We want our own measuring transformer for low-voltage switchboards, the kind with a window that the main busbars run through. With 1000 A in the bars it gives 5 A to the meter. Panel builders fit it while the board is dead and the bars can still be slid in, often holding it with one hand, so keep it under 3 kg. Think 6,000 a year and a middle-priced product: cost counts, but a wrong meter reading costs us more.

The bars are 125 x 10 mm lying flat, one alone or a pack up to 100 mm high, or a single 100 x 10 standing on edge. There's nothing else to mount on, so it has to hold itself on the bars without sliding, on level and upright runs. Phases sit at 210 mm centres and neighbours need 5 mm between them, so 205 mm wide at most. Keep it within 110 mm along the bars and 300 mm high.

It must meet IEC 61869-2 class 0.5 at 15 VA, with a security factor under 5 so a fault doesn't kill the meter, at both 50 and 60 Hz. It carries 1.2 times rated current all day in air from -25 to 50 °C. Insulation is for 0.72 kV, tested at 3 kV for a minute. Housing plastics must be V-0. Meter wires go up to 6 mm². Fitters must be able to short the output with the usual 6.3 x 0.8 push-on link before they loosen a wire, and leave it on. The connections must be finger-safe (IP20) and visible without opening anything. Expect 100 N from a screwdriver and 80 N when someone pulls a link off.

## Design

## What the bars and the meter ask for

A flat 125 mm bar needs a window a little wider, and a pack or an upright bar needs 100 mm of height. I take 127 x 105 mm, measured at the narrowest place, the seam in mid-depth. The holding device must close on 10 mm and open to 100 mm.

At 5 A, 15 VA is a burden of 15/5² = 0.6 ohm. Accuracy wants a large core that magnetises easily. The security factor wants a small one that saturates early. The core section has to sit between the two.

## Getting round a wide window in 205 mm

| Choice | Alternative | Why it loses |
|---|---|---|
| Rectangular core of wound strip | Round core | It must clear the window's diagonal of about 164 mm. With the same 8 mm from bar to winding, the same layers and 3 mm walls, the case is about 211 mm wide; the limit is 205 |
| Closed core | Split core that opens round the bar | Two gaps of 0.05 mm at 0.5 T take about 28 A of the bar's 1000 A, or 2.8%. The bars can be slid in anyway |
| Dry case | Case filled with resin | Over 1 litre of free room adds more than 1 kg to 2.5 kg |
| Clamp bars on rods | Set screws through the window's wall | On one 10 mm bar they stand out 47.5 mm each and push back on a 3 mm plastic wall |
| Laminate clamp bars | Steel clamp bars | With the steel rods they close a steel ring round 1000 A, which heats up |

The case is 185 x 240 mm and 60 mm deep between its faces.

## A core that is neither too big nor too small

The core has 16 wraps of 0.3 mm grain-oriented strip, 40 mm wide: 4.8 x 40 = 192 mm². The winding is one layer of 1.5 mm wire. Its resistance is 199 turns x 0.105 m x 0.0175 / 1.77 mm² = 0.21 ohm cold, about 0.25 hot.

- Voltage at 15 VA: 5 x (0.6 + 0.25) = 4.25 V.
- Flux density at 50 Hz: 4.25 / (4.44 x 50 x 199 x 0.000192) = 0.50 T.
- Security factor, with saturation near 1.9 T: 1.9/0.50 = 3.8 at 50 Hz and 4.6 at 60 Hz. Two more wraps would take the second figure to 5.1.

I wind 199 turns, not 200. That lifts the output by 0.5% and makes up for most of the magnetising current. At 6 A the wire carries 6/1.77 = 3.4 A/mm².

The core's inside is 150 x 152 mm. Its upright limbs then run behind the lugs that hold the clamps, where foam pads grip the winding and also shut the lugs' slots. A core that followed the window more closely would have a shorter path; I accept the extra steel.

## Holding on without loading the plastic

Each face has two M5 rods at 148 mm centres and two laminate bars. The lower bar lies on a nut on each rod. The upper bar is pressed down by nuts above it and locked by thin nuts below. The clamping force returns through the rods, so the lugs carry only the weight. Even with all 25 N on one lug, the root sees 25 x 10 / 58 mm³ = 4 MPa.

The opening runs from 2.5 mm, the height of the thin nut, to 114 mm.

Bars of 15 x 8 mm have a section modulus of 160 mm³, and I work them to 70 MPa. An upright busbar loads them at mid-span, so each nut may pull only 150 N (150 x 74 / 160 = 69 MPa), about 0.15 Nm. Flat bars sit close to the rods and allow about 0.9 Nm. At 150 N per nut, two clamps press with 600 N; with friction of 0.2 on both sides of the pack that holds 240 N against a weight of 25 N. At 0.1 Nm, or about 100 N per nut, an upright busbar puts 46 MPa on the laminate and the clamps still hold 160 N. Greasy threads may raise the pull to about 167 N, or 77 MPa, which is over my 70; the slip must then be set lower.

The nuts outside the lugs are set back a third of a turn, 0.27 mm each. Over 148 mm and 60 K the case outgrows the rods by about 0.47 mm.

## Terminals that can be shorted first

Each brass terminal has a square above the top wall and another below it, and is caught between the shells, so it can neither turn nor pull out. A 6.3 x 0.8 tab is soldered on top, so a link on it stays connected while the screw is loose. The clear cover has a low hood behind that takes push-on receptacles up to 21 mm long. Wires leave through knock-outs, 9.5 mm wide in front and 6 mm behind.

## Pieces and processes at 6,000 a year

| Piece | Material | Process | What it asks of the shape |
|---|---|---|---|
| Shell, 2 alike | PC V0 | Injection moulding, one tool | 1° draft, 3 mm walls, lug slots open through the face so that no slides are needed |
| Cover | Clear PC V0 | Injection moulding, polished tool | Draft; knock-outs slit at the sides |
| Core | Grain-oriented electrical steel | Strip wound, welded, annealed, varnished | Round corners, even build |
| Core insulation, outer wrap | Cloth and polyester tape | Shuttle taping | Room for the shuttle |
| Coil | Enamelled copper | Ring shuttle winding, varnished | One layer with gaps |
| Terminal, 2 | Brass C360 | Turned from square bar | Squares left at bar size |
| Tab, 2 | Brass C260, tinned | Stamping | Flat, one thickness |
| Clamp bar, 4 | GPO-3 laminate | Sawn and drilled | Plain section |
| Pad, 8 | Foam | Die cutting | Flat |
| Label | Polyester film | Die cutting | Flat |

Bought: four M5 x 165 rods, 20 M5 nuts (four thin), four M4 x 55 case screws with nuts, an M4 x 25 cover screw with nut, and two M4 terminal screws with captive wire clamps.

## Putting it together

1. Tape the core, wind it, wrap it and check the ratio.
2. Solder tabs and leads to the terminals on the bench, away from the plastic.
3. Stick the pads in the shells. Lay the cover nut, wound core and terminals in the rear shell.
4. Close the front shell and fit four screws and nuts. Test insulation, polarity and accuracy.
5. Run the rods through the lugs, nuts and bars. Set the outer nuts slack and fix them with a cyanoacrylate that is safe on polycarbonate.
6. Fit the terminal screws, cover and label.

## Verdict on each target

| Target | Verdict |
|---|---|
| Bars 125 x 10 flat, pack to 100 mm, 100 x 10 upright | Met: window 127 x 105, clamps 2.5 to 114 mm |
| Width 205, length 110, height 300 mm | Met: 185; 95 over the clamp bars; 258 over the cover screw |
| Under 3 kg | Met: under 2.5 kg by working |
| Holds itself without sliding | Missed: a spanner can break the laminate and let it slide. With nuts that slip at 0.1 Nm the grip would be 160 N by working, against a weight of 25 N |
| Class 0.5 at 15 VA | To be tested. I estimate 0 to -0.2% at rated current, but -0.4 to -0.7% at a fifth of it, where 0.75% is allowed. The phase error, and the error at a twentieth, where 1.5% is allowed, have still to be worked out |
| Security factor under 5 | 3.8 and 4.6 by working at 15 VA; to be tested. A lighter burden raises it, at 5 VA to about 7 at 50 Hz, so the buyer must tell us the burden of meter and wires and what current the meter survives |
| 1.2 times current, -25 to 50 °C | To be tested; the winding loses 6² x 0.25 = 9 W, and the busbar adds its own heat |
| 0.72 kV, 3 kV test | To be tested; 8 mm from bar to winding |
| V-0 housing | V-0 grade chosen; its rating at the 1.1 mm knock-outs is to be confirmed |
| Wires to 6 mm², shorting link | Link met: 6.3 x 0.8 tabs, link stays on under the hood if its receptacles are 21 mm long or less. Wires not shown: the 3.15 mm beside the screw takes solid 6 mm² (2.8 mm), but stranded is about 3.1 mm and thicker in a ferrule; to be tried, and the barriers set wider if it jams |
| IP20, visible connections | Met: no opening in the cover passes a 12 mm finger; the cover is clear |
| 100 N push, 80 N pull | To be tested; the pull gives 22 MPa in the tab's blade |
| Middle price | Not costed |

Weak spots, of which accuracy, air and short circuit stay open:

- The accuracy margin at low current is thin. If the test fails, the core needs a steel that magnetises more easily, since two more wraps would break the security factor.
- A 125 mm bar pushed to one side of the window leaves 5.9 mm of air to the clamp's lock nuts; the 3 kV test has to be made with the bar there.
- Anaerobic thread locker on the outer nuts would crack the lugs.
- About 33 mm of height under the core is empty but for ribs and screw bosses.
- Short-circuit withstand still needs a type test.

One I don't accept: on an upright bar the clamp nuts may only be hand tight; a spanner can break the laminate, and on an upright run the transformer could then slide down the live bar. Before release the clamp and seat nuts must become nuts that slip at 0.1 Nm at most, tested on the laminate. Such a nut has still to be found or designed. It may be 14 mm across and 9 mm high, so that it clears the lugs with the clamps open to 100 mm, and its slip has to be tried on dry and greasy threads. The model still has ordinary M5 nuts there.

design.py (build123d, millimetres) builds the pieces and their assembly, and ends with product, the parts list, where each made piece names the folder of its shop programs. Its other words: bodies: what moves as one, the first standing still; joins: how the copies of a body hold; joints: a tree, each at 0 in the pose drawn; followers: pushed along until they touch; order: each copy with the way it comes from, and how far; show: about six seconds of the product at work; stands: false if it is held, hung or bolted down; mounted: what a wall, door or bench holds; in_place: wound, tied or threaded where it sits; yearly: how many are made in a year; spec: the ratings, loads, sizes and flows of such a product; harnesses: wires and cables with their ends, holds and runs, cut to length.

FILE: design.py
"""Busbar window current transformer, 1000/5 A, 15 VA in class 0.5."""
from functools import cache
from math import radians, tan

from build123d import *


# Case: two like shells, each drawn with the seam at z = 0, its face toward +z and y upward
WIDTH, HEIGHT, HALF, CORNER, EDGE = 185, 240, 30, 7.5, 1.5
WINDOW_W, WINDOW_H, WINDOW_R = 127, 105, 1.5  # CT window, 2 over a pack of 125 x 10 busbars
DRAFT, RIB_DRAFT = 1, 0.5
WALL = 3
FLOOR = HALF - WALL
LIP, LIP_H, LIP_PLAY = 1.3, 2.5, 0.2  # lapped seam
RIB, RIB_STOP, RIB_PLAY, RIB_X, RIB_Y, RIB_LEAD, RIB_RAMP = 1.8, 6, 0.8, 58, 35, 2.5, 20  # ribs round the wound core
SCREW_X, SCREW_Y, POCKET_AF, POCKET_DEPTH = 85, 112.5, 7.3, 4.6
BOSS_D, BOSS_BORE, BOSS_CONE, M4_CLEAR = 12, 8.2, 1.8, 4.5

# Relief on the face
RELIEF, PANEL_W, PANEL_H, PANEL_R, PANEL_Y = 0.8, 52, 39, 3, 94
RECESS_W, RECESS_H = 8.5, 21
DISC_D, DISC_X, DISC_YS, DIMPLE_D = 14, 78, (8, 18.5), 5
MARK_D, MARK_DEPTH, MARK_XS, MARK_Y, SIDE_MARK_X, SIDE_MARK_Y = 10, 0.4, (35, 50), 109, 84, 44.5

# Lugs and busbar clamps: a 125 bar at one side of the window keeps 5.9 of air and 6.5 of laminate to the nuts, for 415 V to earth
LUG_X, LUG_Y, LUG_LEG, LUG_T, LUG_H, LUG_R, LUG_TIP, LUG_ROOT = 86, 74, 23, 4.5, 16, 8, 4.5, 0.8
ROD_D, ROD_L, ROD_PITCH, ROD_X, ROD_OUT, ROD_HOLE = 5, 165, 0.8, 74, 10, 5.5
CROSS_ROD_Y = 61  # for another clamp set, with longer rods and shorter bars, that grips upright busbars
BAR_L, BAR_W, BAR_T, UPPER_JAW, LOWER_JAW = 161, 15, 8, 24.5, -22.5
M5_AF, M5_H, M4_AF, M4_H, M4_D, M4_PITCH = 8, 4.7, 7, 3.2, 4, 0.7  # ISO 4032
LOCK_H = 2.5  # ISO 4035, so that the clamp closes on a 5 mm busbar
CHEESE_D, CHEESE_H, PAN_D, PAN_H, PAN_R, DRIVE_SLOT = 7, 2.6, 8, 3.1, 1.6, 1.2  # ISO 1207, ISO 7048 and ISO 7045
CASE_SCREW_L, COVER_SCREW_L, TERMINAL_SCREW_L = 55, 25, 10

# Core and coil: at 15 VA the core saturates under 5 x rated current, at 60 Hz as at 50, and so protects the meter
CORE_W, CORE_H, CORE_R, BUILD, STRIP = 150, 152, 8, 4.8, 40  # inside sizes and section
SLEEVE_T, COIL_T, WRAP_T = 1.2, 1.7, 0.6  # tape, one layer of wire, tape
TURNS, WIRE, SECONDARY_AMPS = 199, 1.5, 5  # one turn under the ratio makes up for the magnetising current
LEAD_X, LEAD_L, VENT_D = 36, 33, 2  # start and finish come out through the wrap; between them a vent lets the varnish in
WOUND = SLEEVE_T + COIL_T + WRAP_T
PAD_L, PAD_W, PAD_T, PAD_X, PAD_Y, DIE_R = 46, 20, 5, 78, 64, 1  # hold the core's corners and shut the lugs' slots; drawn free, squeezed to 3.5

# Terminals
TERMINAL_X = 16
ANVIL, ANVIL_H, POST_D, COLLAR_H, TAIL_D, TAIL_L = 10, 2.5, 7, 6.2, 4, 7  # from square bar
TAP_DRILL, DRILL_DEPTH, THREAD_DEPTH, BREAK = 3.3, 10.2, 9, 0.3
SPIGOT_D, SPIGOT_H, TAB_HOLE = 5.4, 0.7, 5.6  # the tab is sweated on with high-melting solder, so a push-on lead stays closed while the screw is loose
NECK_D, NECK_L, NECK_UP = 2.6, 2, 1.2  # solder turret
SEAT_W, SEAT_PLAY, SHELF, CELL_X, CELL_W = 47, 0.3, 2, 7.2, 4
POST_L = WALL + SEAT_PLAY
BARRIER_T, BARRIER_H, BARRIER_SHORT, BARRIER_PLAY = 1.6, 7.5, 6, 0.5
TAB_W, TAB_T, TAB_L, TAB_LEAD, DETENT_D, DETENT_AT = 6.3, 0.8, 8, 1, 1.7, 4.5  # IEC 61210 tab 6.3 x 0.8
TAB_REACH = ANVIL / 2 + TAB_L
SADDLE_W, SADDLE_FLAT, SADDLE_T, SADDLE_DROP, WASHER_D, WASHER_T = 9.5, 5.5, 1, 0.6, 8, 0.5  # the terminal screw's captive washers
SHANK_D, SHANK_L, EYE_HOLE = 3.4, 1.8, 3.6  # the thread is rolled after the washers are on, and lifts them
METER_WIRE_D, SADDLE_GIVE = 3, 0.04  # the clamp opens for 6 mm2, and springs flatter when it is tight

# Cover and label
COVER_W, COVER_D, COVER_H, COVER_R, COVER_EDGE, COVER_DRAFT = 54, 36, 15, 3.5, 2.5, 1.5
ARCH_W, ARCH_H, ARCH_R, ARCH_FOOT = 9.5, 9, 3.5, 1.5
COVER_T, TUBE_D = 2, 8.5
ARCH_WEB, ARCH_SLIT = 1.1, 1  # a tear line would not fill, so the knock-outs are slit down their sides
HOOD_W, HOOD_REACH, HOOD_H = 46, 28.5, 10.5  # shrouds push-on receptacles up to 21 long
PORT_W, PORT_H, PORT_R = 6, 7.5, 2.5  # pass their wires but no finger
LABEL_H, LABEL_W, LABEL_T, LABEL_UP = 58, 27, 0.1, 45  # drawn flat; the film follows the draft to both sides of the seam

MID = HEIGHT / 2
SLOPE = tan(radians(DRAFT))
RIDGE = HALF * SLOPE  # the draft makes the top of the case highest at the seam
FROM_BASE = (Align.CENTER, Align.CENTER, Align.MIN)
FROM_TOP = (Align.CENTER, Align.CENTER, Align.MAX)


def mirrored(x, y):
    return [(i * x, j * y) for i in (-1, 1) for j in (-1, 1)]


def hexagon(across_flats, **options):
    return RegularPolygon(across_flats / 2, 6, major_radius=False, **options)


def lug():
    """The L-shaped lug at the upper right of the face."""
    with BuildPart() as part:
        with BuildSketch(Plane.XY.offset(HALF)) as outline:
            for inset, mode in ((0, Mode.ADD), (LUG_T, Mode.SUBTRACT)):
                with Locations((LUG_X - LUG_LEG, LUG_Y - LUG_LEG)):
                    Rectangle(LUG_LEG - inset, LUG_LEG - inset, align=Align.MIN, mode=mode)
            for inset in (0, LUG_T):
                fillet(outline.vertices().sort_by_distance((LUG_X - inset, LUG_Y - inset))[0], LUG_R - inset)
        extrude(amount=LUG_H)
        draft(part.faces().filter_by(Plane.XY, reverse=True), Plane.XY.offset(HALF), DRAFT)
        tip = part.faces().sort_by(Axis.Z)[-1].edges()
        fillet([tip.sort_by(Axis.X)[0], tip.sort_by(Axis.Y)[0]], LUG_TIP)
    return part.part


def rod_slots():
    """An arched slot through each leg of a lug; its steel comes through the face from inside."""
    with BuildPart() as part:
        for plane, across in ((Plane.XZ.offset(LUG_T / 2 - LUG_Y), ROD_X), (Plane.YZ.offset(LUG_X - LUG_T / 2), CROSS_ROD_Y)):
            with BuildSketch(plane):
                with Locations((across, HALF + ROD_OUT)):
                    Circle(ROD_HOLE / 2)
                    Trapezoid(ROD_HOLE + 2 * SLOPE * (ROD_OUT + WALL), ROD_OUT + WALL, 90 - DRAFT, align=(Align.CENTER, Align.MAX))
            extrude(amount=LUG_T / 2 + LUG_ROOT, both=True)
    return part.part


def at_four_corners(part):
    pair = [part, part.mirror(Plane.YZ)]
    return pair + [one.mirror(Plane.XZ) for one in pair]


@cache
def shell_outside():
    """The shell as a solid block: all that shows from outside."""
    with BuildPart() as part:
        with BuildSketch():
            RectangleRounded(WIDTH, HEIGHT, CORNER)
        extrude(amount=HALF, taper=DRAFT)
        face = Plane.XY.offset(HALF)
        fillet(part.faces().sort_by(Axis.Z)[-1].edges(), EDGE)
        with BuildSketch(face):
            offset(RectangleRounded(WINDOW_W, WINDOW_H, WINDOW_R), HALF * SLOPE)
        extrude(amount=-HALF, taper=DRAFT, mode=Mode.SUBTRACT)
        # Raised panels above and below the window, and discs beside it
        with BuildSketch(face):
            with Locations((0, PANEL_Y), (0, -PANEL_Y)):
                RectangleRounded(PANEL_W, PANEL_H, PANEL_R)
                with GridLocations(TERMINAL_X, 0, 3, 1):
                    Rectangle(RECESS_W, RECESS_H, mode=Mode.SUBTRACT)
            with Locations([spot for y in DISC_YS for spot in mirrored(DISC_X, y)]):
                Circle(DISC_D / 2)
            with Locations(mirrored(DISC_X, DISC_YS[0])):
                Circle(DIMPLE_D / 2, mode=Mode.SUBTRACT)
        extrude(amount=RELIEF)
        # Round fields for the terminal marks
        with BuildSketch(face):
            with Locations([(side * x, MARK_Y) for side in (-1, 1) for x in MARK_XS] + mirrored(SIDE_MARK_X, SIDE_MARK_Y)):
                Circle(MARK_D / 2)
        extrude(amount=-MARK_DEPTH, mode=Mode.SUBTRACT)
        # Pockets that take a screw's head or a nut
        with BuildSketch(face):
            with Locations(mirrored(SCREW_X, SCREW_Y)):
                hexagon(POCKET_AF, rotation=30)
        extrude(amount=-POCKET_DEPTH, taper=RIB_DRAFT, mode=Mode.SUBTRACT)
        add(at_four_corners(lug()))
        fillet(part.edges(Select.LAST).group_by(Axis.Z)[0], LUG_ROOT)
        # Barriers close the sides of each wire clamp and key its tab and washer; the outer ones locate the cover
        beside = (ANVIL + SEAT_PLAY + BARRIER_T) / 2
        for x, length in ((TERMINAL_X - beside, BARRIER_SHORT), (TERMINAL_X + beside, COVER_D / 2 - COVER_T - BARRIER_PLAY)):
            with BuildSketch():
                with Locations((-x, MID + BARRIER_H), (x, MID + BARRIER_H)):
                    Rectangle(BARRIER_T, BARRIER_H + WALL / 2, align=(Align.CENTER, Align.MAX))
            extrude(amount=length, taper=RIB_DRAFT)
    return part.part


def ribs():
    """Ribs round the wound core, each with a ramp that leads it in."""
    reach_x, reach_y = (size / 2 + BUILD + WOUND + RIB_PLAY for size in (CORE_W, CORE_H))
    with BuildPart() as part:
        with BuildSketch(Plane.XY.offset(FLOOR)):
            with Locations(mirrored((reach_x + WIDTH / 2) / 2, RIB_Y)):
                Rectangle(WIDTH / 2 - reach_x, RIB)
            with Locations(mirrored(RIB_X, (reach_y + MID) / 2)):
                Rectangle(RIB, MID - reach_y)
        extrude(amount=RIB_STOP - FLOOR, taper=RIB_DRAFT)
        with BuildSketch(Plane.XY.offset(RIB_STOP)):
            Rectangle(2 * (reach_x + RIB_LEAD), 2 * (reach_y + RIB_LEAD))
        extrude(amount=FLOOR, taper=RIB_RAMP, mode=Mode.SUBTRACT)
    return part.part


@cache
def shell_room():
    """The hollow of a shell, less its bosses, ribs and terminal seats."""
    with BuildPart() as part:
        with BuildSketch():
            RectangleRounded(WIDTH - 2 * WALL, HEIGHT - 2 * WALL, CORNER - WALL)
        extrude(amount=FLOOR, taper=DRAFT)
        floor = Plane.XY.offset(FLOOR)
        with BuildSketch(floor):
            offset(RectangleRounded(WINDOW_W, WINDOW_H, WINDOW_R), WALL + FLOOR * SLOPE)
        extrude(amount=-FLOOR, taper=DRAFT, mode=Mode.SUBTRACT)
        fillet(part.faces().sort_by(Axis.Z)[-1].edges(), WALL / 3)
        # Screw bosses
        with BuildSketch(floor):
            with Locations(mirrored(SCREW_X, SCREW_Y)):
                Circle(BOSS_D / 2)
        extrude(amount=-FLOOR, taper=RIB_DRAFT, mode=Mode.SUBTRACT)
        add(ribs(), mode=Mode.SUBTRACT)
        # Seat under the top wall, with cells for the two terminals and the cover's nut
        cell_h, ceiling = COLLAR_H + 2 * SEAT_PLAY, MID - WALL
        with BuildSketch(floor):
            with Locations((0, MID)):
                Rectangle(SEAT_W, WALL + cell_h + SHELF, align=(Align.CENTER, Align.MAX))
        extrude(amount=-FLOOR, taper=RIB_DRAFT, mode=Mode.SUBTRACT)
        with BuildSketch():
            for xs, width in (((-TERMINAL_X, TERMINAL_X), ANVIL + SEAT_PLAY), ((-CELL_X, 0, CELL_X), CELL_W)):
                with Locations([(x, ceiling) for x in xs]):
                    Rectangle(width, cell_h, align=(Align.CENTER, Align.MAX))
        extrude(amount=FLOOR, taper=RIB_DRAFT)
        with BuildSketch(Plane.XZ.offset(-ceiling)):
            hexagon(M4_AF + SEAT_PLAY, rotation=30)
            split(bisect_by=Plane.XZ, keep=Keep.BOTTOM)
        extrude(amount=M4_H + SEAT_PLAY)
        # The bosses are cored out; a cone leads the screw in and backs its seat
        with BuildSketch():
            with Locations(mirrored(SCREW_X, SCREW_Y)):
                Circle(BOSS_BORE / 2)
        extrude(amount=FLOOR - POCKET_DEPTH - BOSS_CONE, taper=RIB_DRAFT)
        extrude(part.faces(Select.LAST).group_by(Axis.Z)[-1], amount=BOSS_CONE, taper=45)
    return part.part


def seam_band(play):
    """The lip along the right half of both rims; with play, the rebate that takes it."""
    with BuildSketch() as band:
        rim = RectangleRounded(WIDTH - 2 * WALL, HEIGHT - 2 * WALL, CORNER - WALL, mode=Mode.PRIVATE)
        tunnel = RectangleRounded(WINDOW_W + 2 * WALL, WINDOW_H + 2 * WALL, WINDOW_R + WALL, mode=Mode.PRIVATE)
        for outline, grow, mode in ((rim, LIP + play, Mode.ADD), (rim, -play, Mode.SUBTRACT), (tunnel, play, Mode.ADD), (tunnel, -LIP - play, Mode.SUBTRACT)):
            add(offset(outline, grow, mode=Mode.PRIVATE) if grow else outline, mode=mode)
        with Locations((LIP_PLAY - play, 0)):
            Rectangle(WIDTH, HEIGHT, align=(Align.MIN, Align.CENTER), mode=Mode.INTERSECT)
        with Locations(mirrored(SCREW_X, SCREW_Y)):
            Rectangle(BOSS_D + WALL - 2 * play, BOSS_D + WALL - 2 * play, mode=Mode.SUBTRACT)
        with Locations((0, MID)):
            Rectangle(COVER_W - 2 * play, 4 * WALL, mode=Mode.SUBTRACT)
    return band.sketch


@cache
def make_shell():
    with BuildPart() as part:
        add(shell_outside())
        add(shell_room(), mode=Mode.SUBTRACT)
        add(at_four_corners(rod_slots()), mode=Mode.SUBTRACT)
        with Locations(mirrored(SCREW_X, SCREW_Y)):
            Hole(M4_CLEAR / 2)
        extrude(seam_band(0), amount=LIP_H, dir=(0, 0, -1))
        extrude(seam_band(LIP_PLAY).mirror(Plane.YZ), amount=LIP_H + LIP_PLAY, dir=(0, 0, 1), mode=Mode.SUBTRACT)
        # Half holes in the top wall and in the seat's shelf
        with BuildSketch(Plane.XZ.offset(-MID)):
            with Locations((-TERMINAL_X, 0), (TERMINAL_X, 0)):
                Circle((POST_D + SEAT_PLAY) / 2)
        extrude(amount=WALL + 1, mode=Mode.SUBTRACT)
        with BuildSketch(Plane.XZ.offset(-MID)):
            with GridLocations(TERMINAL_X, 0, 3, 1):
                Circle(M4_CLEAR / 2)
        extrude(amount=WALL + COLLAR_H + 2 * SHELF, mode=Mode.SUBTRACT)
    return part.part


def ring(cover):
    """The core with so much wound on all round it."""
    with BuildPart() as part:
        with BuildSketch():
            RectangleRounded(CORE_W + 2 * (BUILD + cover), CORE_H + 2 * (BUILD + cover), CORE_R + BUILD + cover)
            RectangleRounded(CORE_W - 2 * cover, CORE_H - 2 * cover, CORE_R - cover, mode=Mode.SUBTRACT)
        extrude(amount=STRIP / 2 + cover, both=True)
        if cover:
            fillet(part.faces().filter_by(Plane.XY).edges(), min(cover, WIRE))  # the plain room that the turns fill
    return part.part


def layer(under, thick):
    """A layer wound all round the core, over the layers under it."""
    with BuildPart() as part:
        add(ring(under + thick))
        add(ring(under), mode=Mode.SUBTRACT)
        with BuildSketch(Plane.XZ.offset(-CORE_H / 2 - BUILD)):
            Circle(VENT_D / 2)
        extrude(amount=-WOUND, mode=Mode.SUBTRACT)
    return part.part


def make_core():
    return ring(0)


def make_core_insulation():
    return layer(0, SLEEVE_T)


def make_coil():
    return layer(SLEEVE_T, COIL_T)


def make_outer_wrap():
    return layer(SLEEVE_T + COIL_T, WRAP_T)


def make_pad():
    with BuildPart() as part:
        with BuildSketch():
            RectangleRounded(PAD_W, PAD_L, DIE_R)
        extrude(amount=PAD_T)
    return part.part


def make_terminal():
    """Spigot, square anvil, post through the wall, square collar and solder turret; z = 0 is the face that takes the tab."""
    collar_top = -ANVIL_H - POST_L
    with BuildPart() as part:
        Box(ANVIL, ANVIL, ANVIL_H, align=FROM_TOP)
        Cylinder(POST_D / 2, -collar_top, align=FROM_TOP)
        with Locations((0, 0, collar_top)):
            Box(ANVIL, ANVIL, COLLAR_H, align=FROM_TOP)
        with Locations((0, 0, collar_top - COLLAR_H)):
            Cylinder(TAIL_D / 2, TAIL_L, align=FROM_TOP)
        chamfer(part.edges().sort_by(Axis.Z)[0], BREAK)
        Cylinder(SPIGOT_D / 2, SPIGOT_H, align=FROM_BASE)
        Cylinder(M4_D / 2, 2 * THREAD_DEPTH, mode=Mode.SUBTRACT)  # ISO metric M4
        Cylinder(TAP_DRILL / 2, DRILL_DEPTH, align=FROM_TOP, mode=Mode.SUBTRACT)
        with BuildSketch(Plane.XY.offset(collar_top - COLLAR_H - TAIL_L + NECK_UP)):
            Circle(TAIL_D / 2)
            Circle(NECK_D / 2, mode=Mode.SUBTRACT)
        extrude(amount=NECK_L, mode=Mode.SUBTRACT)
    return part.part


def tab_outline():
    """Corners of the eye, its shoulders and the blade, each with its radius."""
    eye, blade = ANVIL / 2, TAB_W / 2
    right = [(eye, -eye, TAB_T / 2), (eye, eye, TAB_T / 2), (blade, eye, TAB_T / 2), (blade, TAB_REACH - TAB_LEAD, TAB_T), (blade - TAB_LEAD, TAB_REACH, TAB_T)]
    return right + [(-x, y, radius) for x, y, radius in reversed(right)]


def make_tab():
    with BuildPart() as part:
        with BuildSketch() as flat:
            Polygon([corner[:2] for corner in tab_outline()], align=None)
            for x, y, radius in tab_outline():
                fillet(flat.vertices().sort_by_distance((x, y))[0], radius)
            Circle(TAB_HOLE / 2, mode=Mode.SUBTRACT)
            with Locations((0, TAB_REACH - DETENT_AT)):
                Circle(DETENT_D / 2, mode=Mode.SUBTRACT)
        extrude(amount=TAB_T)
    return part.part


def make_wire_clamp():
    """The terminal screw's square washer; its sides slope down and draw the wire toward the screw."""
    under = [(-SADDLE_W / 2, -SADDLE_DROP), (-SADDLE_FLAT / 2, 0), (SADDLE_FLAT / 2, 0), (SADDLE_W / 2, -SADDLE_DROP)]
    with BuildPart() as part:
        with BuildSketch(Plane.XZ):
            Polygon(*under, *[(x, z + SADDLE_T) for x, z in reversed(under)], align=None)
        extrude(amount=SADDLE_W / 2, both=True)
        Hole(EYE_HOLE / 2)
    return part.part


@cache
def cover_body(inset):
    """The box and the lower hood behind it; with an inset, the room in them."""
    with BuildPart() as part:
        for width, depth, height, y in ((COVER_W, COVER_D, COVER_H, 0), (HOOD_W, HOOD_REACH, HOOD_H, HOOD_REACH / 2)):
            with BuildPart() as box:
                with BuildSketch(Pos(0, y)):
                    RectangleRounded(width - 2 * inset, depth - 2 * inset, COVER_R - inset)
                extrude(amount=height - inset, taper=COVER_DRAFT)
                fillet(box.faces().sort_by(Axis.Z)[-1].edges(), COVER_EDGE - inset)
    return part.part


def knockouts(reach):
    """Arched recesses with flared feet; the thin tongue in each is slit down both sides, and breaks off for a wire."""
    with BuildPart() as part:
        for turn, wall, count, width, height, radius in ((0, COVER_D / 2, 3, ARCH_W, ARCH_H, ARCH_R), (180, HOOD_REACH, 2, PORT_W, PORT_H, PORT_R)):
            web = Rot(0, 0, turn) * Pos(0, COVER_T - ARCH_WEB - wall, 0) * Rot(90 + RIB_DRAFT, 0, 0)
            places = [Plane(web * spot) for spot in GridLocations(2 * TERMINAL_X / (count - 1), 0, count, 1)]
            with BuildSketch(*places) as arch:
                Trapezoid(width, height, 90 - COVER_DRAFT, align=(Align.CENTER, Align.MIN))
                fillet(arch.vertices().group_by(Axis.Y)[-1], radius)
                Rectangle(width + 2 * ARCH_FOOT, ARCH_FOOT, align=(Align.CENTER, Align.MAX))
                fillet(arch.vertices().sort_by_distance((0, 0))[:2], ARCH_FOOT)
            extrude(amount=reach)
            with BuildSketch(*places):
                add(arch.sketch_local)
                Trapezoid(width - 2 * ARCH_SLIT, 2 * height, 90 - RIB_DRAFT, rotation=180, mode=Mode.SUBTRACT)
            extrude(amount=-COVER_T)
    return part.part


@cache
def make_cover():
    with BuildPart() as part:
        add(cover_body(0))
        add(cover_body(COVER_T), mode=Mode.SUBTRACT)
        # Tube that carries the screw's force down to the case
        with BuildSketch(Plane.XY.offset(COVER_H - COVER_T)):
            Circle(TUBE_D / 2)
        extrude(amount=COVER_T - COVER_H, taper=DRAFT)
        fillet(part.edges(Select.LAST).group_by(Axis.Z)[-1], COVER_T / 3)
        with BuildSketch():
            Circle(M4_CLEAR / 2 + SLOPE * COVER_H / 2)
        extrude(amount=COVER_H, taper=RIB_DRAFT, mode=Mode.SUBTRACT)
        add(knockouts(COVER_T), mode=Mode.SUBTRACT)
        # The rim follows the top of the case
        with BuildSketch(Plane.YZ):
            Polygon((-HALF, 0), (HALF, 0), (0, RIDGE), align=None)
        extrude(amount=COVER_W, both=True, mode=Mode.SUBTRACT)
    return part.part


def make_clamp_bar():
    with BuildPart() as part:
        Box(BAR_L, BAR_W, BAR_T, align=FROM_BASE)
        with GridLocations(2 * ROD_X, 0, 2, 1):
            Hole(ROD_HOLE / 2)
    return part.part


def make_label():
    with BuildPart() as part:
        with BuildSketch():
            RectangleRounded(LABEL_W, LABEL_H, DIE_R)
        extrude(amount=LABEL_T)
    return part.part


def make_rod():
    with BuildPart() as part:
        Cylinder(ROD_D / 2, ROD_L, align=FROM_TOP)
        chamfer(part.edges().filter_by(GeomType.CIRCLE), 0.6)
    return part.part


def make_nut(thread, across_flats, height):
    with BuildPart() as part:
        with BuildSketch():
            hexagon(across_flats)
        extrude(amount=height)
        with BuildSketch(Plane.XZ) as section:
            with Locations((thread / 2, 0)):
                Rectangle(0.6 * across_flats - thread / 2, height, align=Align.MIN)
            chamfer(section.vertices().group_by(Axis.X)[-1], across_flats / 10)
        revolve(axis=Axis.Z, mode=Mode.INTERSECT)
    return part.part


def make_wave_washer():
    with BuildPart() as part:
        Cylinder(WASHER_D / 2, WASHER_T, align=FROM_BASE)
        Hole(EYE_HOLE / 2)
    return part.part


def make_screw(length, head_d, head_h, head_r, crossed):
    with BuildPart() as part:
        Cylinder(head_d / 2, head_h, align=FROM_BASE)
        Cylinder(M4_D / 2, length, align=FROM_TOP)
        fillet(part.edges().sort_by(Axis.Z)[-1], head_r)
        chamfer(part.edges().sort_by(Axis.Z)[0], 0.45)
        with BuildSketch(Plane.XY.offset(head_h)):
            Rectangle(M4_D if crossed else head_d, DRIVE_SLOT)
            if crossed:
                Rectangle(DRIVE_SLOT, M4_D)
        extrude(amount=-head_h / 2, mode=Mode.SUBTRACT)
    return part.part


def make_terminal_screw():
    with BuildPart() as part:
        add(make_screw(TERMINAL_SCREW_L, PAN_D, PAN_H, PAN_R, True))
        with BuildSketch():
            Circle(M4_D / 2)
            Circle(SHANK_D / 2, mode=Mode.SUBTRACT)
        extrude(amount=-SHANK_L, mode=Mode.SUBTRACT)
    return part.part


# Places in the product
FRONT = Pos(0, 0, MID) * Rot(90, 0, 0)
REAR = Rot(0, 0, 180) * FRONT  # the rear face, with its lugs, rods and nuts, repeats the front
ROD_Y = HALF + ROD_OUT
RODS = [(x, y) for y in (-ROD_Y, ROD_Y) for x in (-ROD_X, ROD_X)]
POSTS = [Pos(x, 0, HEIGHT + ANVIL_H) for x in (-TERMINAL_X, TERMINAL_X)]
SADDLE_Z = TAB_T + SADDLE_DROP
SEAT_Z = HALF - POCKET_DEPTH

if __name__ == "__main__":
    shell, bar, rod, pad = make_shell(), make_clamp_bar(), make_rod(), make_pad()
    m5_nut, m4_nut = make_nut(ROD_D, M5_AF, M5_H), make_nut(M4_D, M4_AF, M4_H)
    slotted = make_screw(CASE_SCREW_L, CHEESE_D, CHEESE_H, 0.5, False)
    assembly = Compound(children=[
        *[side * shell for side in (FRONT, REAR)],  # Shell
        FRONT * make_core(),  # Core-1
        FRONT * make_core_insulation(),  # Core insulation-1
        FRONT * make_coil(),  # Coil-1
        FRONT * make_outer_wrap(),  # Outer wrap-1
        *[side * Pos(x, y, FLOOR - PAD_T) * pad for side in (FRONT, REAR) for x, y in mirrored(PAD_X, PAD_Y)],  # Pad
        *[post * make_terminal() for post in POSTS],  # Terminal
        *[post * make_tab() for post in POSTS],  # Tab
        *[post * Pos(0, 0, SADDLE_Z) * make_wire_clamp() for post in POSTS],  # Wire clamp
        *[post * Pos(0, 0, SADDLE_Z + SADDLE_T) * make_wave_washer() for post in POSTS],  # Wave washer
        *[post * Pos(0, 0, SADDLE_Z + SADDLE_T + WASHER_T) * make_terminal_screw() for post in POSTS],  # Terminal screw
        Pos(0, 0, HEIGHT - RIDGE) * make_cover(),  # Cover-1
        Pos(0, 0, HEIGHT - RIDGE + COVER_H) * make_screw(COVER_SCREW_L, PAN_D, PAN_H, PAN_R, True),  # Cover screw-1
        Pos(0, 0, HEIGHT - WALL - M4_H) * Rot(0, 0, 30) * m4_nut,  # Cover nut-1
        *[FRONT * Pos(x, y, SEAT_Z) * Rot(0, 0, turn) * slotted for (x, y), turn in zip(mirrored(SCREW_X, SCREW_Y), (90, 85, 30))],  # Case screw
        FRONT * Pos(SCREW_X, SCREW_Y, SEAT_Z) * make_screw(CASE_SCREW_L, CHEESE_D, CHEESE_H, 1, True),  # Cross case screw-1
        *[REAR * Pos(-x, y, SEAT_Z) * Rot(0, 0, 30) * m4_nut for x, y in mirrored(SCREW_X, SCREW_Y)],  # Case nut
        *[Pos(x, y, MID + ROD_L / 2) * rod for x, y in RODS],  # Rod
        *[Pos(x, y, MID + z) * m5_nut for z in (LUG_Y, -LUG_Y - M5_H) for x, y in RODS],  # Rod nut
        *[Pos(0, y, MID + z) * bar for z in (UPPER_JAW, LOWER_JAW - BAR_T) for y in (-ROD_Y, ROD_Y)],  # Clamp bar
        *[Pos(x, y, MID + UPPER_JAW + BAR_T) * m5_nut for x, y in RODS],  # Clamp nut
        *[Pos(x, y, MID + UPPER_JAW - LOCK_H) * make_nut(ROD_D, M5_AF, LOCK_H) for x, y in RODS],  # Lock nut
        *[Pos(x, y, MID + LOWER_JAW - BAR_T - M5_H) * m5_nut for x, y in RODS],  # Seat nut
        Pos(WIDTH / 2, 0, MID + LABEL_UP) * Rot(90, 90, 0) * make_label(),  # Label-1
    ])


def copies(name, count):
    return [f"{name}-{k + 1}" for k in range(count)]


def turns(travel, pitch=ROD_PITCH):
    return travel / pitch * 360


# Each clamp: the lower bar lies on its seat nuts, the upper one is driven by the clamp nuts and held by the lock nuts
LUG_INSIDE = LUG_Y - LUG_T + (ROD_OUT - M5_AF / 2) * SLOPE
RISE = LUG_INSIDE - M5_H - BAR_T - UPPER_JAW
DROP = LUG_INSIDE - M5_H - BAR_T + LOWER_JAW
CLOSE = UPPER_JAW - LOWER_JAW - LOCK_H
BUSBAR_T = 10
UP = [0, 0, 1]


def clamps_at(upper, lower):
    return {nut: turns(z) for kind, z in (("Clamp nut", upper), ("Lock nut", upper), ("Seat nut", lower)) for nut in copies(kind, 4)}


joints, followers, clamp_steps = [], [], []
for face, y in enumerate((-ROD_Y, ROD_Y)):
    clamp, lock, seat = (copies(kind, 4)[2 * face:2 * face + 2] for kind in ("Clamp nut", "Lock nut", "Seat nut"))
    upper, lower = f"Clamp bar-{face + 1}", f"Clamp bar-{face + 3}"
    clamp_steps += [{"put": names, "from": [0, y / ROD_Y, 0], "travel": 25} for names in (seat, [lower], lock, [upper], clamp)]
    for name, travel, under in ((upper, [-CLOSE, RISE], lock), (lower, [-DROP, CLOSE], seat)):
        joints.append({"name": name, "type": "slide", "on": "case", "moves": name, "at": [0, y, MID], "axis": UP, "range": travel})
        followers.append({"joint": name, "between": [name, *under], "toward": -1})
    for nuts, travel, after in (
            (clamp, (-CLOSE, RISE), dict.fromkeys(lock, turns(-CLOSE))),
            (lock, (-CLOSE, RISE), dict.fromkeys(clamp, turns(RISE))),
            (seat, (-DROP, CLOSE), {})):
        joints += [{"name": nut, "type": "screw", "on": "case", "moves": nut, "at": [x, y, MID], "axis": UP, "pitch": ROD_PITCH,
                    "range": [turns(end) for end in travel], "after": after} for nut, x in zip(nuts, (-ROD_X, ROD_X))]

# The cover is lifted off by hand once its screw is out; each terminal screw then backs off and lifts its clamp
COVER_LIFT = COVER_SCREW_L + COVER_H
SCREW_OUT = {"Cover screw-1": turns(COVER_LIFT, M4_PITCH)}
COVER_OFF = {**SCREW_OUT, "Cover-1": COVER_LIFT}
joints += [
    {"name": "Cover screw-1", "type": "screw", "on": "case", "moves": "Cover screw-1", "at": [0, 0, HEIGHT], "axis": UP, "pitch": M4_PITCH,
     "range": [0, turns(COVER_LIFT, M4_PITCH)], "comes_out": True},
    {"name": "Cover-1", "type": "slide", "on": "case", "moves": "Cover-1", "at": [0, 0, HEIGHT], "axis": UP, "range": [0, COVER_LIFT],
     "comes_out": True, "holds_by": "hand", "after": SCREW_OUT}]
for screw, saddle, x in zip(copies("Terminal screw", 2), copies("Wire clamp", 2), (-TERMINAL_X, TERMINAL_X)):
    joints += [
        {"name": screw, "type": "screw", "on": "case", "moves": screw, "at": [x, 0, HEIGHT], "axis": UP, "pitch": M4_PITCH,
         "range": [0, turns(TERMINAL_SCREW_L, M4_PITCH)], "comes_out": True, "after": COVER_OFF},
        {"name": saddle, "type": "slide", "on": "case", "moves": saddle, "at": [x, 0, HEIGHT], "axis": UP, "range": [-SADDLE_GIVE, TERMINAL_SCREW_L],
         "comes_out": True, "after": COVER_OFF}]
    followers.append({"joint": saddle, "between": [saddle, screw], "pushed": True})

# Secondary circuit: s1, coil, s2. The leads are soldered on the bench, each terminal in a cooling clamp, and all goes into the shell cold
TURRET_Z = HEIGHT - POST_L - COLLAR_H - TAIL_L + NECK_UP + NECK_L / 2
COIL_TOP = MID + CORE_H / 2 + BUILD + WOUND


def lead(number, side, colour):
    return {"name": f"s{number}", "after": "@terminal 2", "runs": [["coil", LEAD_L, "turret"]],
            "ends": {"coil": {"on": "Coil-1", "by": "lead", "at": [side * LEAD_X, 0, COIL_TOP], "out": UP},
                     "turret": {"on": f"Terminal-{number}", "by": "solder", "at": [side * (TERMINAL_X + TAIL_D / 2), 0, TURRET_Z], "out": [side, 0, 0]}},
            "wires": [[f"s{number}", "coil.1", "turret.1", f"1.5 mm2 silicone {colour}", SECONDARY_AMPS]]}


TERMINAL_SCREW = {"bought": f"terminal screw M4x{TERMINAL_SCREW_L} with captive spring washer and square wire clamp", "material": "steel", "finish": "zinc steel"}

product = {
    "name": "Busbar window current transformer 1000/5 A",
    "yearly": 6000,
    "pieces": {
        "Shell": {"folder": "shell", "material": "PC V0", "finish": "#5b93c7 plastic"},
        "Core": {"folder": "core", "material": "grain-oriented electrical steel", "finish": "steel"},
        "Core insulation": {"folder": "core_insulation", "material": "insulation winding", "finish": "#e8e2d0 plastic"},
        "Coil": {"folder": "coil", "material": "copper winding", "finish": "copper"},
        "Outer wrap": {"folder": "outer_wrap", "material": "insulation winding", "finish": "#e0c040 plastic"},
        "Pad": {"folder": "pad", "material": "foam", "finish": "dark grey foam"},
        "Terminal": {"folder": "terminal", "material": "brass C360", "finish": "brass",
                     "threads": [{"male": False, "d": M4_D, "pitch": M4_PITCH, "from": [0, 0, SPIGOT_H], "to": [0, 0, -THREAD_DEPTH]}]},
        "Tab": {"folder": "tab", "material": "brass C260", "finish": "tin"},
        "Cover": {"folder": "cover", "material": "PC V0", "finish": "clear"},
        "Clamp bar": {"folder": "clamp_bar", "material": "GPO-3 laminate", "finish": "#b8305a plastic"},
        "Label": {"folder": "label", "material": "polyester film", "finish": "white plastic"},
        "Rod": {"bought": f"ROD M5x{ROD_L}", "finish": "#c9a24a zinc steel"},
        **{name: {"bought": "ISO4032 M5"} for name in ("Rod nut", "Clamp nut", "Seat nut")},
        "Lock nut": {"bought": "ISO4035 M5"},
        **{name: {"bought": "ISO4032 M4"} for name in ("Case nut", "Cover nut")},
        "Terminal screw": {**TERMINAL_SCREW, "grams": 1.9,
                           "threads": [{"male": True, "d": M4_D, "pitch": M4_PITCH, "from": [0, 0, -SHANK_L], "to": [0, 0, -TERMINAL_SCREW_L]}]},
        "Wave washer": {**TERMINAL_SCREW, "grams": 0.2},
        "Wire clamp": {**TERMINAL_SCREW, "grams": 0.6},
        "Cover screw": {"bought": f"ISO7045 M4x{COVER_SCREW_L}"},
        **{name: {"bought": f"{kind} cheese head screw M4x{CASE_SCREW_L}", "material": "steel", "finish": finish, "grams": 5,
                  "threads": [{"male": True, "d": M4_D, "pitch": M4_PITCH, "from": [0, 0, 0], "to": [0, 0, -CASE_SCREW_L]}]}
           for name, kind, finish in (("Case screw", "ISO 1207 slotted", "zinc steel"), ("Cross case screw", "ISO 7048 cross-recessed", "#c9a24a zinc steel"))},
    },
    "bodies": {"case": ["Shell-1"], **{joint["moves"]: [joint["moves"]] for joint in joints},
               **{f"Wire clamp-{k}": [f"Wire clamp-{k}", f"Wave washer-{k}"] for k in (1, 2)}},
    "joins": [
        ["Core-1", "Core insulation-1", "glue"], ["Core insulation-1", "Coil-1", "glue"], ["Coil-1", "Outer wrap-1", "glue"],
        *[[pad_name, name, "glue"] for k, pad_name in enumerate(copies("Pad", 8)) for name in (f"Shell-{k // 4 + 1}", "Outer wrap-1")],
        # The clamping force stays in the rods. Their outer nuts are set a third of a turn slack, so that the warm case can grow,
        # and fixed on the rod's end with a drop of low-bloom cyanoacrylate of a grade that is safe on PC
        *[[nut, f"Rod-{k % 4 + 1}", "glue"] for k, nut in enumerate(copies("Rod nut", 8))],
        *[[f"Tab-{k}", f"Terminal-{k}", "solder"] for k in (1, 2)],
        *[["Label-1", name, "glue"] for name in copies("Shell", 2)],
    ],
    "joints": joints,
    "followers": followers,  # with no busbar between them, the bars lie on the nuts under them
    "harnesses": [lead(1, -1, "red"), lead(2, 1, "black")],
    "order": [
        {"put": ["Shell-2"]},
        {"put": copies("Pad", 8)[4:], "from": [0, -1, 0], "travel": 40},
        {"put": ["Cover nut-1"], "from": [0, -1, 0], "travel": 30},
        {"group": "wound core", "steps": [
            {"put": ["Core-1"]},
            *[{"put": [name], "in_place": "wound"} for name in ("Core insulation-1", "Coil-1", "Outer wrap-1")],
            *[step for k in (1, 2) for step in (
                {"group": f"terminal {k}", "steps": [{"put": [f"Terminal-{k}"]}, {"put": [f"Tab-{k}"], "from": UP, "travel": 5}]},
                {"put": [f"@terminal {k}"], "from": UP, "travel": 10})]]},
        {"put": ["@wound core"], "from": [0, -1, 0], "travel": 60},
        {"group": "front", "steps": [{"put": ["Shell-1"]}, {"put": copies("Pad", 4), "from": [0, 1, 0], "travel": 40}]},
        {"put": ["@front"], "from": [0, -1, 0], "travel": 40},
        {"put": copies("Case nut", 4), "from": [0, 1, 0], "travel": 10},
        {"put": [*copies("Case screw", 3), "Cross case screw-1"], "from": [0, -1, 0], "travel": 65},
        *clamp_steps,
        {"put": copies("Rod", 4), "from": UP, "travel": ROD_L},  # nuts and bars are run onto each rod as it comes down through its lug
        {"put": copies("Rod nut", 8)[:4], "from": UP, "travel": 15},
        {"put": copies("Rod nut", 8)[4:], "from": [0, 0, -1], "travel": 15},
        *[{"put": [f"{name}-{k}" for name in ("Terminal screw", "Wave washer", "Wire clamp")], "from": UP, "travel": 15} for k in (1, 2)],
        {"put": ["Cover-1"], "from": UP, "travel": 20},
        {"put": ["Cover screw-1"], "from": UP, "travel": 30},
        {"put": ["Label-1"], "from": [1, 0, 0], "travel": 10},
    ],
    "stands": False,  # it has no foot: in service it hangs on the busbar by its clamp bars
    "mounted": copies("Clamp bar", 4),
    "spec": {"volts": 720, "amps": 1000, "hz": 50, "ka": 60, "watts_lost": 6, "ip": 20, "grams": 2500, "size": [WIDTH, None, None],
             "loads": [{"on": "Tab-1", "newtons": 80, "way": [0, 1, 0]}, {"on": "Terminal-2", "newtons": 100, "way": [0, 0, -1]}],  # a push-on plug's pull, a screwdriver's push
             "mates": [*[["Shell-1", f"CT window {bar_w}", [0, -HALF, MID], [0, -1, 0]] for bar_w in (125, 100)],  # bars of 125 x 10 lying flat, or 100 x 10 on edge with the clamp nuts hand tight
                       *[[name, "M4"] for name in copies("Terminal", 2)]]},
    "show": [
        {"move": clamps_at(RISE, -DROP), "seconds": 1.2},
        {"move": clamps_at(BUSBAR_T / 2 - UPPER_JAW, -BUSBAR_T / 2 - LOWER_JAW), "seconds": 2},
        {"move": {"Cover screw-1": turns(COVER_SCREW_L, M4_PITCH), "Cover-1": COVER_SCREW_L}, "seconds": 1},
        *[{"move": dict.fromkeys(copies("Terminal screw", 2), turns(lift, M4_PITCH)), "seconds": 0.5} for lift in (METER_WIRE_D, 0)],
        {"move": {**clamps_at(0, 0), "Cover screw-1": 0, "Cover-1": 0}, "seconds": 1.2},
    ],
}
